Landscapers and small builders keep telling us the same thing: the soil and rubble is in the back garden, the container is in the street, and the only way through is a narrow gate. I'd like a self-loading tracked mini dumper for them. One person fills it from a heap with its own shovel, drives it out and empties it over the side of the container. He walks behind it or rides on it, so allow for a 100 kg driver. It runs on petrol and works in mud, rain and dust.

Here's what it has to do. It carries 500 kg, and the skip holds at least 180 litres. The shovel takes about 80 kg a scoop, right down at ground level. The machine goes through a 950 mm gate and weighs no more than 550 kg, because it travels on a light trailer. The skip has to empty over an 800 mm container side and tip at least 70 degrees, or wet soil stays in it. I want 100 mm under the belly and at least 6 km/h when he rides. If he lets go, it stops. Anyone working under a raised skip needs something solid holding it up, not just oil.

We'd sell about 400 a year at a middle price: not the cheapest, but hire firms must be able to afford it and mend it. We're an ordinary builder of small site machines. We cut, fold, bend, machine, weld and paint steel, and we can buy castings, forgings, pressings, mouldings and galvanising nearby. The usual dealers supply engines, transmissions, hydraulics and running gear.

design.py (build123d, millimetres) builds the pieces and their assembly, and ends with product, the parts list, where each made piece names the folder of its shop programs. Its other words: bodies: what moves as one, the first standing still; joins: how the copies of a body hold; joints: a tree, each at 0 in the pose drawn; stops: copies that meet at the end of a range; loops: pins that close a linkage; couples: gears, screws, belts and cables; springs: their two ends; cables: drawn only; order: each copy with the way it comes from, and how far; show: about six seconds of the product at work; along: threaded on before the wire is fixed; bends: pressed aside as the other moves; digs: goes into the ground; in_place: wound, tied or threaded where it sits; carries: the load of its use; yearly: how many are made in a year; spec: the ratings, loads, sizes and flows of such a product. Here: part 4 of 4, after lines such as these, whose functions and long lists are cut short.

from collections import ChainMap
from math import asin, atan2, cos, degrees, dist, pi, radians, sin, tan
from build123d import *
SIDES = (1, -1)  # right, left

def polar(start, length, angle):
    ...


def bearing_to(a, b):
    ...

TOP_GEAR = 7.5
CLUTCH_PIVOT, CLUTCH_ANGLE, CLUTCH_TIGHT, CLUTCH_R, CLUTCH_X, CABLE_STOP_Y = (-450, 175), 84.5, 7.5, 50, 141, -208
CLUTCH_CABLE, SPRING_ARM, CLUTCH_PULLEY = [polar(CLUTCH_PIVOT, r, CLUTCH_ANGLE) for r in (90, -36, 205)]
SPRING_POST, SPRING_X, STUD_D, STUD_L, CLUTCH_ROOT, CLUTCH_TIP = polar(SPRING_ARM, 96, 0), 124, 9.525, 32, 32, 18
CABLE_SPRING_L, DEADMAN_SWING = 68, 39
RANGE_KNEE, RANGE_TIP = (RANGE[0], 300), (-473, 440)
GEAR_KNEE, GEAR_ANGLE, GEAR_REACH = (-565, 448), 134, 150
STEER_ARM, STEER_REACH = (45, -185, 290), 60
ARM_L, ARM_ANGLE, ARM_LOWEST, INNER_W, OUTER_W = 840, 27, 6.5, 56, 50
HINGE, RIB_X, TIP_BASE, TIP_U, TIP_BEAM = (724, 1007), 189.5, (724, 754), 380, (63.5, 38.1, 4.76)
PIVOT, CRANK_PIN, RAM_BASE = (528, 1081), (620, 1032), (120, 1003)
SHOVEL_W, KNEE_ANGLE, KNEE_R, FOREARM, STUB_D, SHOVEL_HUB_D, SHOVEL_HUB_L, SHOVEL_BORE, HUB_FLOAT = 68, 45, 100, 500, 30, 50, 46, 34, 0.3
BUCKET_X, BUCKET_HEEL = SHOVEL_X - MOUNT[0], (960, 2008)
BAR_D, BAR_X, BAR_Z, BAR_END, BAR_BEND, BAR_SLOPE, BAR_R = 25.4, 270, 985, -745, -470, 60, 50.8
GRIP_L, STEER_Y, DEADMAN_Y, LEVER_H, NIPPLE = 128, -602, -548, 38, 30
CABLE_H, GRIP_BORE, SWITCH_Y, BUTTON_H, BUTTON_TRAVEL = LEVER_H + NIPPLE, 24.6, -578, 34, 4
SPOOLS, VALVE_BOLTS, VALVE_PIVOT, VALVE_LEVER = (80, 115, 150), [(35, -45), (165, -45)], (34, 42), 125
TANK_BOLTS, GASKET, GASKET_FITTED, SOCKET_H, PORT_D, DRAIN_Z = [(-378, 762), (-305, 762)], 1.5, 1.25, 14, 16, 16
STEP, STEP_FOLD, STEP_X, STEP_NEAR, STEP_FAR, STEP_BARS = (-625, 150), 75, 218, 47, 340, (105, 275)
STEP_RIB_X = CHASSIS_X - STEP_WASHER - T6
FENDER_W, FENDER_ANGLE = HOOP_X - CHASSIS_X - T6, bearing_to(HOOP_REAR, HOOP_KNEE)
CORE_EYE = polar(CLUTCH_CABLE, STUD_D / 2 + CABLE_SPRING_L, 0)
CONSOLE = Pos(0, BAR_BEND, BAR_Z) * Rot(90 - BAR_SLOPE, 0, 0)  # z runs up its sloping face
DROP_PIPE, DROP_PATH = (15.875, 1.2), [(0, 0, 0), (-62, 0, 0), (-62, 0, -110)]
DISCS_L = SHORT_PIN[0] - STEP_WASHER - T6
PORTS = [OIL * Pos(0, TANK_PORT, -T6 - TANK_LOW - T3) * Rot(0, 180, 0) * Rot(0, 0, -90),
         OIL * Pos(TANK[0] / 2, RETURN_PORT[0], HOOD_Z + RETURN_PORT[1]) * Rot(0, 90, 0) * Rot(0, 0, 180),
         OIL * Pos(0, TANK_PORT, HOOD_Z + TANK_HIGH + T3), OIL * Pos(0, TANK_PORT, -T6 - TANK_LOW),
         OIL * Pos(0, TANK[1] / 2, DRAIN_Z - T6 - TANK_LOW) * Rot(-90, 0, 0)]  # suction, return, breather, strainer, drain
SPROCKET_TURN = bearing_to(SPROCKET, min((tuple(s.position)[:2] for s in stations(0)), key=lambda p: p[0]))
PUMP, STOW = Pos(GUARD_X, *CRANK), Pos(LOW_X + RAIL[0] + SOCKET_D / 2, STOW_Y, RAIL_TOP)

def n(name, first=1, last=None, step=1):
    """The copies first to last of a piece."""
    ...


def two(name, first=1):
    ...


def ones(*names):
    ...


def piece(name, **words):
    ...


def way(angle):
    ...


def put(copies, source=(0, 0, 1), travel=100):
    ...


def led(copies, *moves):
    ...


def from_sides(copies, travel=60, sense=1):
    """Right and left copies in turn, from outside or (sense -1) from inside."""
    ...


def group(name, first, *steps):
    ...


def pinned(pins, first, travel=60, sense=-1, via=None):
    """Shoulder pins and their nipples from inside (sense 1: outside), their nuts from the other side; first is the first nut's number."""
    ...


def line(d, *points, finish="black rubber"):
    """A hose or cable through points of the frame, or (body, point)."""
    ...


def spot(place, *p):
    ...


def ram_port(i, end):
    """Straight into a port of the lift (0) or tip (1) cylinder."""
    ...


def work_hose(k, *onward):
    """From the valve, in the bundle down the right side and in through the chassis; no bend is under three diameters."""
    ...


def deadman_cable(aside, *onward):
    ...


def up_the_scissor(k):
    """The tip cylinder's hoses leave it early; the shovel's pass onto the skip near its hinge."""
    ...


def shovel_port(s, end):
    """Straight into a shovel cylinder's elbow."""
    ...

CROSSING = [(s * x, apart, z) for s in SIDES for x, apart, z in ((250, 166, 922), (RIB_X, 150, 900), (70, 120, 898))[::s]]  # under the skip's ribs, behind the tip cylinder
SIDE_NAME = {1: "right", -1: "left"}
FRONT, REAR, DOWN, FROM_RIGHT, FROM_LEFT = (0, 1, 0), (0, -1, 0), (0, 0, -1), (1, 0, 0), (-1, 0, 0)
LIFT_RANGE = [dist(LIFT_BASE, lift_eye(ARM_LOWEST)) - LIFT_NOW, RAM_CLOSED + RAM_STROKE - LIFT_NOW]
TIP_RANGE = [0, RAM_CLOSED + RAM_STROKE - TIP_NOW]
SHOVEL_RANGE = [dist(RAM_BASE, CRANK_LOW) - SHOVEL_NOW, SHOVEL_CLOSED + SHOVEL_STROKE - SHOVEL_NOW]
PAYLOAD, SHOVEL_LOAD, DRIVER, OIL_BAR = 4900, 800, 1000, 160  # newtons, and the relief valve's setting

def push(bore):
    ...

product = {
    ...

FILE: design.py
    "couples": [
        {"follows": "gearbox input", "drive": "engine", "between": ones("Gearbox pulley", "Engine pulley"), "belt": "Belt-1"},
        {"follows": "cable core", "drive": "clutch lever", "ratio": radians(NIPPLE), "cable": True},
        {"follows": "clutch arm", "drive": "clutch lever", "ratio": -CLUTCH_TIGHT / DEADMAN_SWING, "cable": True},
        {"follows": "brake arm", "drive": "clutch lever", "ratio": NIPPLE / STEER_REACH, "cable": True},
        *[couple for i, side in enumerate(SIDE_NAME.values(), 1) for couple in (
            {"follows": f"{side} sprocket", "drive": "gearbox input", "ratio": -1 / TOP_GEAR, "between": [f"Output shaft-{i}", "Input shaft-1"]},
            {"follows": f"{side} steering arm", "drive": f"{side} steering lever", "ratio": NIPPLE / STEER_REACH, "cable": True})],
        *[{"follows": f"wheel {i}", "drive": f"{SIDE_NAME[(-1) ** (i + 1)]} sprocket", "between": [f"Wheel-{i}", f"Sprocket-{2 - i % 2}"], "belt": f"Track-{2 - i % 2}"} for i in range(1, 11)],
    ],
    "bends": [["Belt-1", "Clutch pulley-1"]],
    "springs": [{"copy": "Clutch spring-1", "from": ["clutch arm", [SPRING_X, *polar(SPRING_ARM, STUD_D / 2, 0)]], "to": ["frame", [SPRING_X, *polar(SPRING_POST, STUD_D / 2, 180)]]},
                {"copy": "Cable spring-1", "from": ["clutch arm", [SPRING_X, *polar(CLUTCH_CABLE, STUD_D / 2, 0)]], "to": ["cable core", [SPRING_X, *CORE_EYE]]},
                *[{"copy": f"Disc springs-{i}", "from": ["platform", [s * STEP_RIB_X, *STEP]], "to": ["frame", [s * (STEP_RIB_X - DISCS_L), *STEP]]} for i, s in enumerate(SIDES, 1)]],

    "cables": [  # hoses, Bowden cables and the stop switch's leads, without their tees, clevises, adjusters, ties and sheath stops on the gearbox
        work_hose(0, (65, 30, 295), (15, 145, 240), *ram_port(0, 0)),
        work_hose(1, (60, 0, 305), ("lift barrel", (0, 100, 400)), *ram_port(0, 1)),
        work_hose(2, *up_the_scissor(2), (50, 530, 270), ("inner arms", (5, 610, 490)), *ram_port(1, 0)),
        work_hose(3, *up_the_scissor(3), ("upper frame", (18, 410, 730)), *ram_port(1, 1)),
        work_hose(4, *up_the_scissor(4), ("skip", (225, 295, 920)), ("skip", (265, 232, 933)), *shovel_port(1, 0)),
        work_hose(5, *up_the_scissor(5), ("skip", (256, 408, 940)), *shovel_port(1, 1)),
        *[line(13, *shovel_port(1, k)[::-1], *[("skip", (x, 212 + k * apart, z)) for x, apart, z in CROSSING], *shovel_port(-1, k)) for k in (0, 1)],
        line(20, spot(PORTS[0], 52, 0, SOCKET_H + 18), (192, -390, 665), (202, -434, 630), spot(PUMP, 44, -50, 68), spot(PUMP, 44, -50, 48)),
        line(18, spot(PUMP, 44, 62, 0), (200, -302, 542), (200, -268, 595), (203, -200, 718), (212, -190, 860), (90, -252, 1005), spot(CONSOLE, 42, 162, -44), spot(CONSOLE, 30, 122, -28), spot(CONSOLE, 30, 92, -28)),
        line(18, spot(CONSOLE, 205, VALVE_PIVOT[0], -28), (262, -422, 988), (305, -440, 965), (303, -470, 932), spot(PORTS[1], 52, 0, SOCKET_H + 18)),
        *[line(6, (f"{side} steering lever", (s * BAR_X, STEER_Y, BAR_Z - CABLE_H)), (s * BAR_X, STEER_Y + 42, BAR_Z - CABLE_H), (s * 290, -450, 900), (s * 290, -310, 640), (s * 150, -165, 430), (s * 110, -140, 320), (f"{side} steering arm", (s * STEER_ARM[0], STEER_ARM[1] + STEER_REACH, STEER_ARM[2] + 8)))
          for s, side in SIDE_NAME.items()],
        deadman_cable(0, (40, -150, 362), (100, -135, 300), (SPRING_X, CABLE_STOP_Y + 50, CORE_EYE[1]), ("cable core", (SPRING_X, CABLE_STOP_Y, CORE_EYE[1]))),
        deadman_cable(8, (-125, -105, 330), (-80, -100, 300), ("brake arm", (0, STEER_ARM[1] + STEER_REACH, STEER_ARM[2] + 8))),
        line(5, (BAR_X + 22, -508, BAR_Z - 12), (292, -400, 860), (300, -325, 700), (240, -345, 662), (100, -330, 660), (50, -320, 640), (5, -322, 622)),
        *[line(3, (BAR_X + x, -565, BAR_Z + 30), (290 + x, -480, 985), (298 + x, -345, 770), (298 + x, -330, 695), (240, -345 + x, 668), (110, -380 + x, 645), (55, -395 + x, 638), (30, -400 + x, 636)) for x in (-4, 4)],
    ],
    "order": [
        {"put": ones("Rear beam", "Front beam")}, *from_sides(two("Chassis side"), 200), *put(two("Inner track plate"), DOWN), *from_sides(two("Beam cap")), *from_sides(two("Outer track plate")),
        *from_sides(n("Lashing eye", 1, 4)), *put(two("Clevis lug") + ones("Cable stop"), travel=200), *put(["Stud-5", "Spring post-1", "Prop socket-2"], FROM_LEFT),
        *put(ones("Rear wall"), REAR, 150), *put(ones("Rear box"), REAR), *put(ones("Stop bar"), REAR), *put(ones("Rear bearer", "Front bearer")),
        *put(ones("Guard hoop"), REAR, 600), *put(two("Fender"), way(FENDER_ANGLE + 90)), *put(two("Deck gusset") + two("Foot gusset")), *put(ones("Deck")), *put(two("Lower rail")), *put(ones("Lower cross")), *put(two("Foot lug") + two("Lift post")),
        *put(ones("Front plate"), FRONT), *put(ones("Prop socket", "Sleeve bracket"), FROM_RIGHT),
        *group("inner arms", two("Arm tie"), from_sides(two("Inner arm")), put(two("Clevis lug", 3), way(270 - ARM_ANGLE)), from_sides(two("Pivot boss")),
               from_sides(n("Bush", 1, 6), 25, -1), from_sides(two("Bush", 7), 25)),
        *[step for i, s in enumerate(SIDES, 1) for step in group(f"runner {i}", n("Runner", i), put(n("Runner bush", i), (s, 0, 0), 25))],
        *group("scissor", ones("Runner bar"), from_sides(two("Outer arm")), from_sides(two("Bush", 9), 25), put(["@inner arms"], way(90 + ARM_ANGLE), 500), pinned(two("Centre pin"), 12, 90), from_sides(["@runner 1", "@runner 2"])),
        *led(["@scissor"], (0, -150, 0), (0, 0, 300)), *put(ones("End plate"), REAR), *put(two("Bolt M6"), REAR, 30), *from_sides(two("Pivot pin"), sense=-1), *from_sides(two("Grease nipple"), 12, -1),
        *[step for i, s in enumerate(SIDES, 1) for step in led(n("Pin nut", i), (30 * s, 0, 0), (0, -60, 0), (-25 * s, 0, 0), (0, 0, 100))],
        *led(ones("Ram barrel", "Ram rod"), (0, -90, 0), (0, -340, 610)), *pinned(["Ram pin-1"], 14, 100), *pinned(["Ram pin-2"], 15, 100),
        *[step for i, s in enumerate(SIDES, 1) for step in group(f"carriage {i}", n("Carriage", i), put(n("Stud", i, 4, 2), (s, 0, 0)), put(n("Slide block", i), (s, 0, 0)))],
        *group("upper frame", ones("Upper cross", "Upper tie"), from_sides(two("Upper rail")), from_sides(two("Hinge cheek")), put(two("Tip lug"), REAR), put(two("Skip rest")), put(["@carriage 1", "@carriage 2"], REAR, 220)),
        *put(["@upper frame"], travel=200), *pinned(n("Pivot pin", 3, 6), 3, 70, via=(0, 0, 200)),
        *put(["Ram barrel-2", "Ram rod-2"], way(154), 400), *pinned(["Ram pin-3"], 16, 100),
        *group("skip", ones("Skip shell"), from_sides(ones("Right skip side", "Left skip side")), put(two("Skip rib"), DOWN), put(ones("Tip beam"), DOWN), put(two("Clevis lug", 5), DOWN),
               from_sides(two("Pivot boss", 3)), from_sides(two("Bush", 11), 25)),
        *put(["@skip"], travel=200), *pinned(two("Pivot pin", 7), 7), *pinned(["Ram pin-4"], 17, 100),
        *[step for i, s in enumerate(SIDES, 1) for step in (
            *group(f"bracket {i}", n("Shovel bracket", i), put(n("Ram angle", i) + n("Shovel stub", i) + n("Arm stop", i), (s, 0, 0)), put(n("Ram gusset", i, 4, 2), FRONT)), *put([f"@bracket {i}"], (s, 0, 0)),
            *put(n("Bracket bolt", i, 10, 2), (s, 0, 0), 35), *put(n("Nut M10", 2 + i, 12, 2), (-s, 0, 0), 20),
            *group(f"arm {i}", n("Shovel hub", i), *[put(n(name, i), (s, 0, 0)) for name in ("Crank cheek", "Shovel arm", "Arm rib", "Shovel bush")], put(n("Grease nipple", 21 + i), REAR, 20)), *put([f"@arm {i}"], (s, 0, 0)),
            *led(n("Shovel barrel", i) + n("Shovel rod", i) + n("Port fitting", i, 4, 2), (0, 10, -9), (0, 36, 0), (0, 0, -120)),
            *put(n("Crank pin", i), (s, 0, 0), 50), *put(n("Grease nipple", 19 + i), (s, 0, 0), 12), *led(n("Crank clip", i), (-8 * s, 0, 0), (0, 0, -80)))],
        *pinned(two("Ram pin", 5), 18, 100, 1), *from_sides(two("Cap washer")), *from_sides(two("Lock washer M10", 5)), *from_sides(two("Bolt M10", 5)),
        *group("bucket", ones("Bucket shell"), put(ones("Cutting edge"), way(205)), from_sides(ones("Right bucket side", "Left bucket side")), from_sides(two("Bucket mount"))),
        *put(["@bucket"], way(135), 300), *from_sides(n("Bucket bolt", 1, 4)),
        *[step for i in range(4) for step in led(n("Nut M12", 11 + i), (-18 * SIDES[i % 2], 0, 0), (0, *polar((0, 0), 60 if i > 1 else -60, KNEE_ANGLE)))],
        *group("clutch pulley", ones("Clutch pulley"), put(ones("Clutch inner ring", "Clutch outer ring"), FROM_LEFT)),
        *group("clutch", ones("Clutch arm"), put(["Pivot boss-5", "Clutch axle-1"] + two("Spring post", 2), FROM_LEFT), put(["Bush-13"], FROM_LEFT), put(["@clutch pulley"], FROM_LEFT), put(ones("Circlip"), FROM_LEFT, 30)),
        *put(ones("Engine", "Engine shroud", "Fuel tank", "Silencer", "Crankshaft"), REAR, 500), *put(two("Nut bar"), DOWN, 300),
        *[step for i, s in enumerate((-1, 1), 1) for step in led(n("Engine bolt", i, 4, 2), (0, 0, 47), (0, 40 * s, 0))],
        *group("engine plate", ones("Engine plate"), put(two("Belt keeper"), FROM_RIGHT)), *put(["@engine plate"], FROM_RIGHT), *put(n("Bolt M8x25", 3, 6), FROM_RIGHT), {"put": ones("Edge trim"), "in_place": "wound"},
        *put(["@clutch"], DOWN, 330), *pinned(["Pivot pin-11"], 11, 90, via=(0, 0, -200)), *put(ones("Clutch spring"), DOWN),
        *put(ones("Cable adjuster", "Cable core"), FRONT, 190), *led(ones("Cable spring"), (0, 0, -20), (-60, 0, 0), (0, 0, -200)),
        *[step for i, s in enumerate(SIDES, 1) for step in group(f"sprocket {i}", n("Sprocket hub", i), put(n("Sprocket", i), (s, 0, 0)))],
        *group("gearbox", ones("Gearbox", "Input shaft", "Brake arm") + two("Selector") + two("Output shaft") + two("Steering arm"), put(ones("Gearbox pulley"), FROM_RIGHT), put(["Set screw-2"], FRONT, 30),
               from_sides(["@sprocket 1", "@sprocket 2"], 70), *[put([f"{piece}-{i}"], way(SPROCKET_TURN - 90 * s * sense), 70) for i, s in enumerate(SIDES, 1) for piece, sense in (("Cross bolt", 1), ("Nut M10", -1))]),
        *put(["@gearbox"], DOWN, 300), *from_sides(n("Lock washer M10", 1, 4), 30), *from_sides(n("Bolt M10", 1, 4), 30), *put(ones("Gear lever"), REAR), *put(ones("Range shaft"), FROM_RIGHT, 140), *put(two("Lever screw"), DOWN, 200), *put(ones("Gear knob"), way(GEAR_ANGLE)),
        *put(ones("Engine pulley"), FROM_RIGHT), {"put": ones("Belt"), "in_place": "wound"}, *put(ones("Set screw"), REAR, 30), *put(ones("Coupling") + n("Guard spacer", 1, 4), FROM_RIGHT),
        *group("guard", ones("Guard plate"), put(ones("Guard band"), FROM_LEFT), put(ones("Pump", "Pump shaft"), FROM_RIGHT), put(two("Bolt M8x20", 3), FROM_RIGHT, 22)),
        *put(["@guard"], FROM_RIGHT, 150), *put(n("Guard bolt", 1, 4), FROM_RIGHT, 130), *put(ones("Guard cover"), REAR), *put(n("Lock washer M5", 1, 4), REAR, 20), *put(n("Cover screw", 1, 4), REAR, 20),
        *put(ones("Range lever"), travel=200), *put(["Set screw-3"], FROM_RIGHT, 20), *put(ones("Range cap"), way(bearing_to(RANGE_KNEE, RANGE_TIP)), 40),
        *group("belly", ones("Belly plate"), put(["Belt keeper-3"])), *put(["@belly"], DOWN),
        *put(two("Lock washer M8", 11), REAR, 20), *put(two("Belly bolt"), REAR, 20), *put(two("Lock washer M8", 13), DOWN, 20), *put(two("Belly bolt", 3), DOWN, 20),
        *put(two("Tension rod"), FRONT, 520), *put(two("Tension nut"), FRONT, 370), *put(two("Tension nut", 3), REAR, 170),
        *[step for i, s in enumerate(SIDES, 1) for step in led(n("Idler fork", i), (0, 0, 60), (160 * s, 0, 0))],
        *[step for i in range(1, 11) for step in (
            *group(f"wheel {i}", n("Wheel", i) + n("Wheel axle", i), *[put(parts, ((-1) ** (i + k), 0, 0), 30) for k in (2 * i - 1, 2 * i) for parts in (n("Wheel inner ring", k) + n("Wheel outer ring", k), n("Wheel clip", k), n("Wheel seal", k))]),
            *put([f"@wheel {i}"], DOWN if i < 9 else FRONT))],
        *from_sides(n("Axle bolt", 1, 8) + two("Idler bolt"), 152, -1), *from_sides(n("Nut M12", 1, 10)), {"put": two("Track"), "in_place": "wound"},
        *group("handlebars", ones("Console"), from_sides(two("Console end")), from_sides(ones("Right handlebar", "Left handlebar")), put(two("Bar foot"), DOWN), from_sides(two("Bar plate"), 30, -1)),
        *put(["@handlebars"], travel=400), *put(n("Lock washer M8", 1, 4), travel=20), *put(n("Bolt M8x16", 1, 4), travel=20),
        *[step for i, s in enumerate(SIDES, 1) for step in (*group(f"stay {i}", n("Bar foot", 2 + i), put(n("Stay", i))), *put([f"@stay {i}"], (s, 0, 0)))],
        *[step for i, s in enumerate(SIDES) for name in ("Lock washer M8", "Bolt M8x16") for step in led(two(name, 5 + 2 * i), (0, 0, 18), (60 * s, 0, 0))], *from_sides(two("Bolt M8x25")),
        *group("hood", ones("Tank hood"), put(ones("Hood flange"), DOWN), led(ones("Drop pipe"), (-10, 0, 0), (0, 0, -80)), put(["Tank end-2"]), put(["Tank socket-3"]), put(["Tank socket-2"], FROM_RIGHT)),
        *group("tank floor", ones("Tank end"), put(ones("Tank socket"), DOWN), put(["Tank socket-4"])),
        *group("tank", ones("Tank body"), put(ones("Body flange")), put(["@tank floor"], DOWN), put(["Tank socket-5"], FRONT), put(ones("Tank pad"), FROM_RIGHT), put(ones("Strainer"), travel=120), put(ones("Tank gasket")),
               put(["@hood"], travel=120), put(n("Flange screw", 1, 16), travel=20), put(ones("Elbow"), DOWN), put(["Elbow-2"], FROM_RIGHT), put(ones("Drain plug"), FRONT, 20)),
        *led(["@tank"], (-12, 0, 0), (0, -500, 0)), *put(two("Bolt M8x20"), FROM_RIGHT), *put(ones("Breather"), travel=30),
        *put(ones("Valve") + n("Valve lever", 1, 3) + n("Valve knob", 1, 3), way(90 - BAR_SLOPE)), *put(two("Lock washer M8", 9), way(270 - BAR_SLOPE), 20), *put(two("Bolt M8x20", 5), way(270 - BAR_SLOPE), 24),
        *put(["Lever bracket-3"] + ones("Clutch lever", "Lever sleeve"), REAR, 250), *put(ones("Throttle"), REAR, 250), *put(ones("Stop switch", "Stop button"), REAR, 250),
        *put(two("Lever bracket") + two("Steering lever"), REAR, 200), *put(two("Grip"), REAR, 140),
        *put(two("Collar screw") + two("Collar screw", 4), travel=30), *put(["Collar screw-3"], DOWN, 30),
        *group("platform", two("Platform bar"), from_sides(two("Platform rib")), put(ones("Tread"), way(90 - STEP_FOLD))),
        *put(["@platform"], REAR), *put(two("Friction washer"), REAR), *from_sides(two("Disc springs"), 30, -1), *pinned(two("Pivot pin", 9), 9), *put(ones("Lock pin")), *put(ones("Tip sleeve"), FROM_RIGHT), *put(ones("Sleeve pin")),
    ],
    "show": [
        {"move": {"lift": LIFT_RANGE[0], "tip": 0, "right shovel": SHOVEL_RANGE[0], "platform": STEP_FOLD, "valve lever 1": -15, "valve lever 3": -15}, "seconds": 1.5},
        {"move": {"clutch lever": DEADMAN_SWING, "engine": 2880, "valve lever 1": 0, "valve lever 3": 0}, "seconds": 1.2, "steady": True},
        {"move": {"right shovel": 0, "clutch lever": 0, "valve lever 3": 15}, "seconds": 1.3},
        {"move": {"lift": LIFT_RANGE[1], "valve lever 3": 0, "valve lever 1": 15}, "seconds": 1.2},
        {"move": {"tip": TIP_RANGE[1], "valve lever 1": 0, "valve lever 2": 15}, "seconds": 1.5},
    ],
    # Tipped on level ground without its driver, it stands by calculation with all 500 kg stuck in the skip; a tilt test has to prove it
    "carries": [{"on": ["Skip shell-1"], "newtons": PAYLOAD}],
    "digs": ["Cutting edge-1"],
    "spec": {
        "size": [None, 830, None], "grams": 495000,
        "work": [{"drive": "lift", "by": "fluid", "out": "inner arms", "travel": 29, "newtons": PAYLOAD * ARM_L, "rated": push(50)},
                 {"drive": "tip", "by": "fluid", "out": "skip", "travel": 80, "newtons": PAYLOAD * (HINGE[0] - TIP_U), "rated": push(50)},
                 {"drive": "right shovel", "by": "fluid", "out": "shovel", "travel": 110, "newtons": SHOVEL_LOAD * dist(PIVOT, BUCKET_HEEL), "rated": 2 * push(40)}],
        "flows": [{"of": "hydraulic oil", "bar": 0, "in": spot(Pos(PORTS[1].position) * Pos(DROP_PATH[-1]), 0, 0, -15), "out": spot(PORTS[3], 0, 0, 45), "bore": 10}],  # through the tank, from drop pipe to strainer
        "loads": [{"on": "Bucket shell-1", "newtons": SHOVEL_LOAD, "way": list(DOWN)}, {"joint": "platform", "newtons": DRIVER}],
    },
}
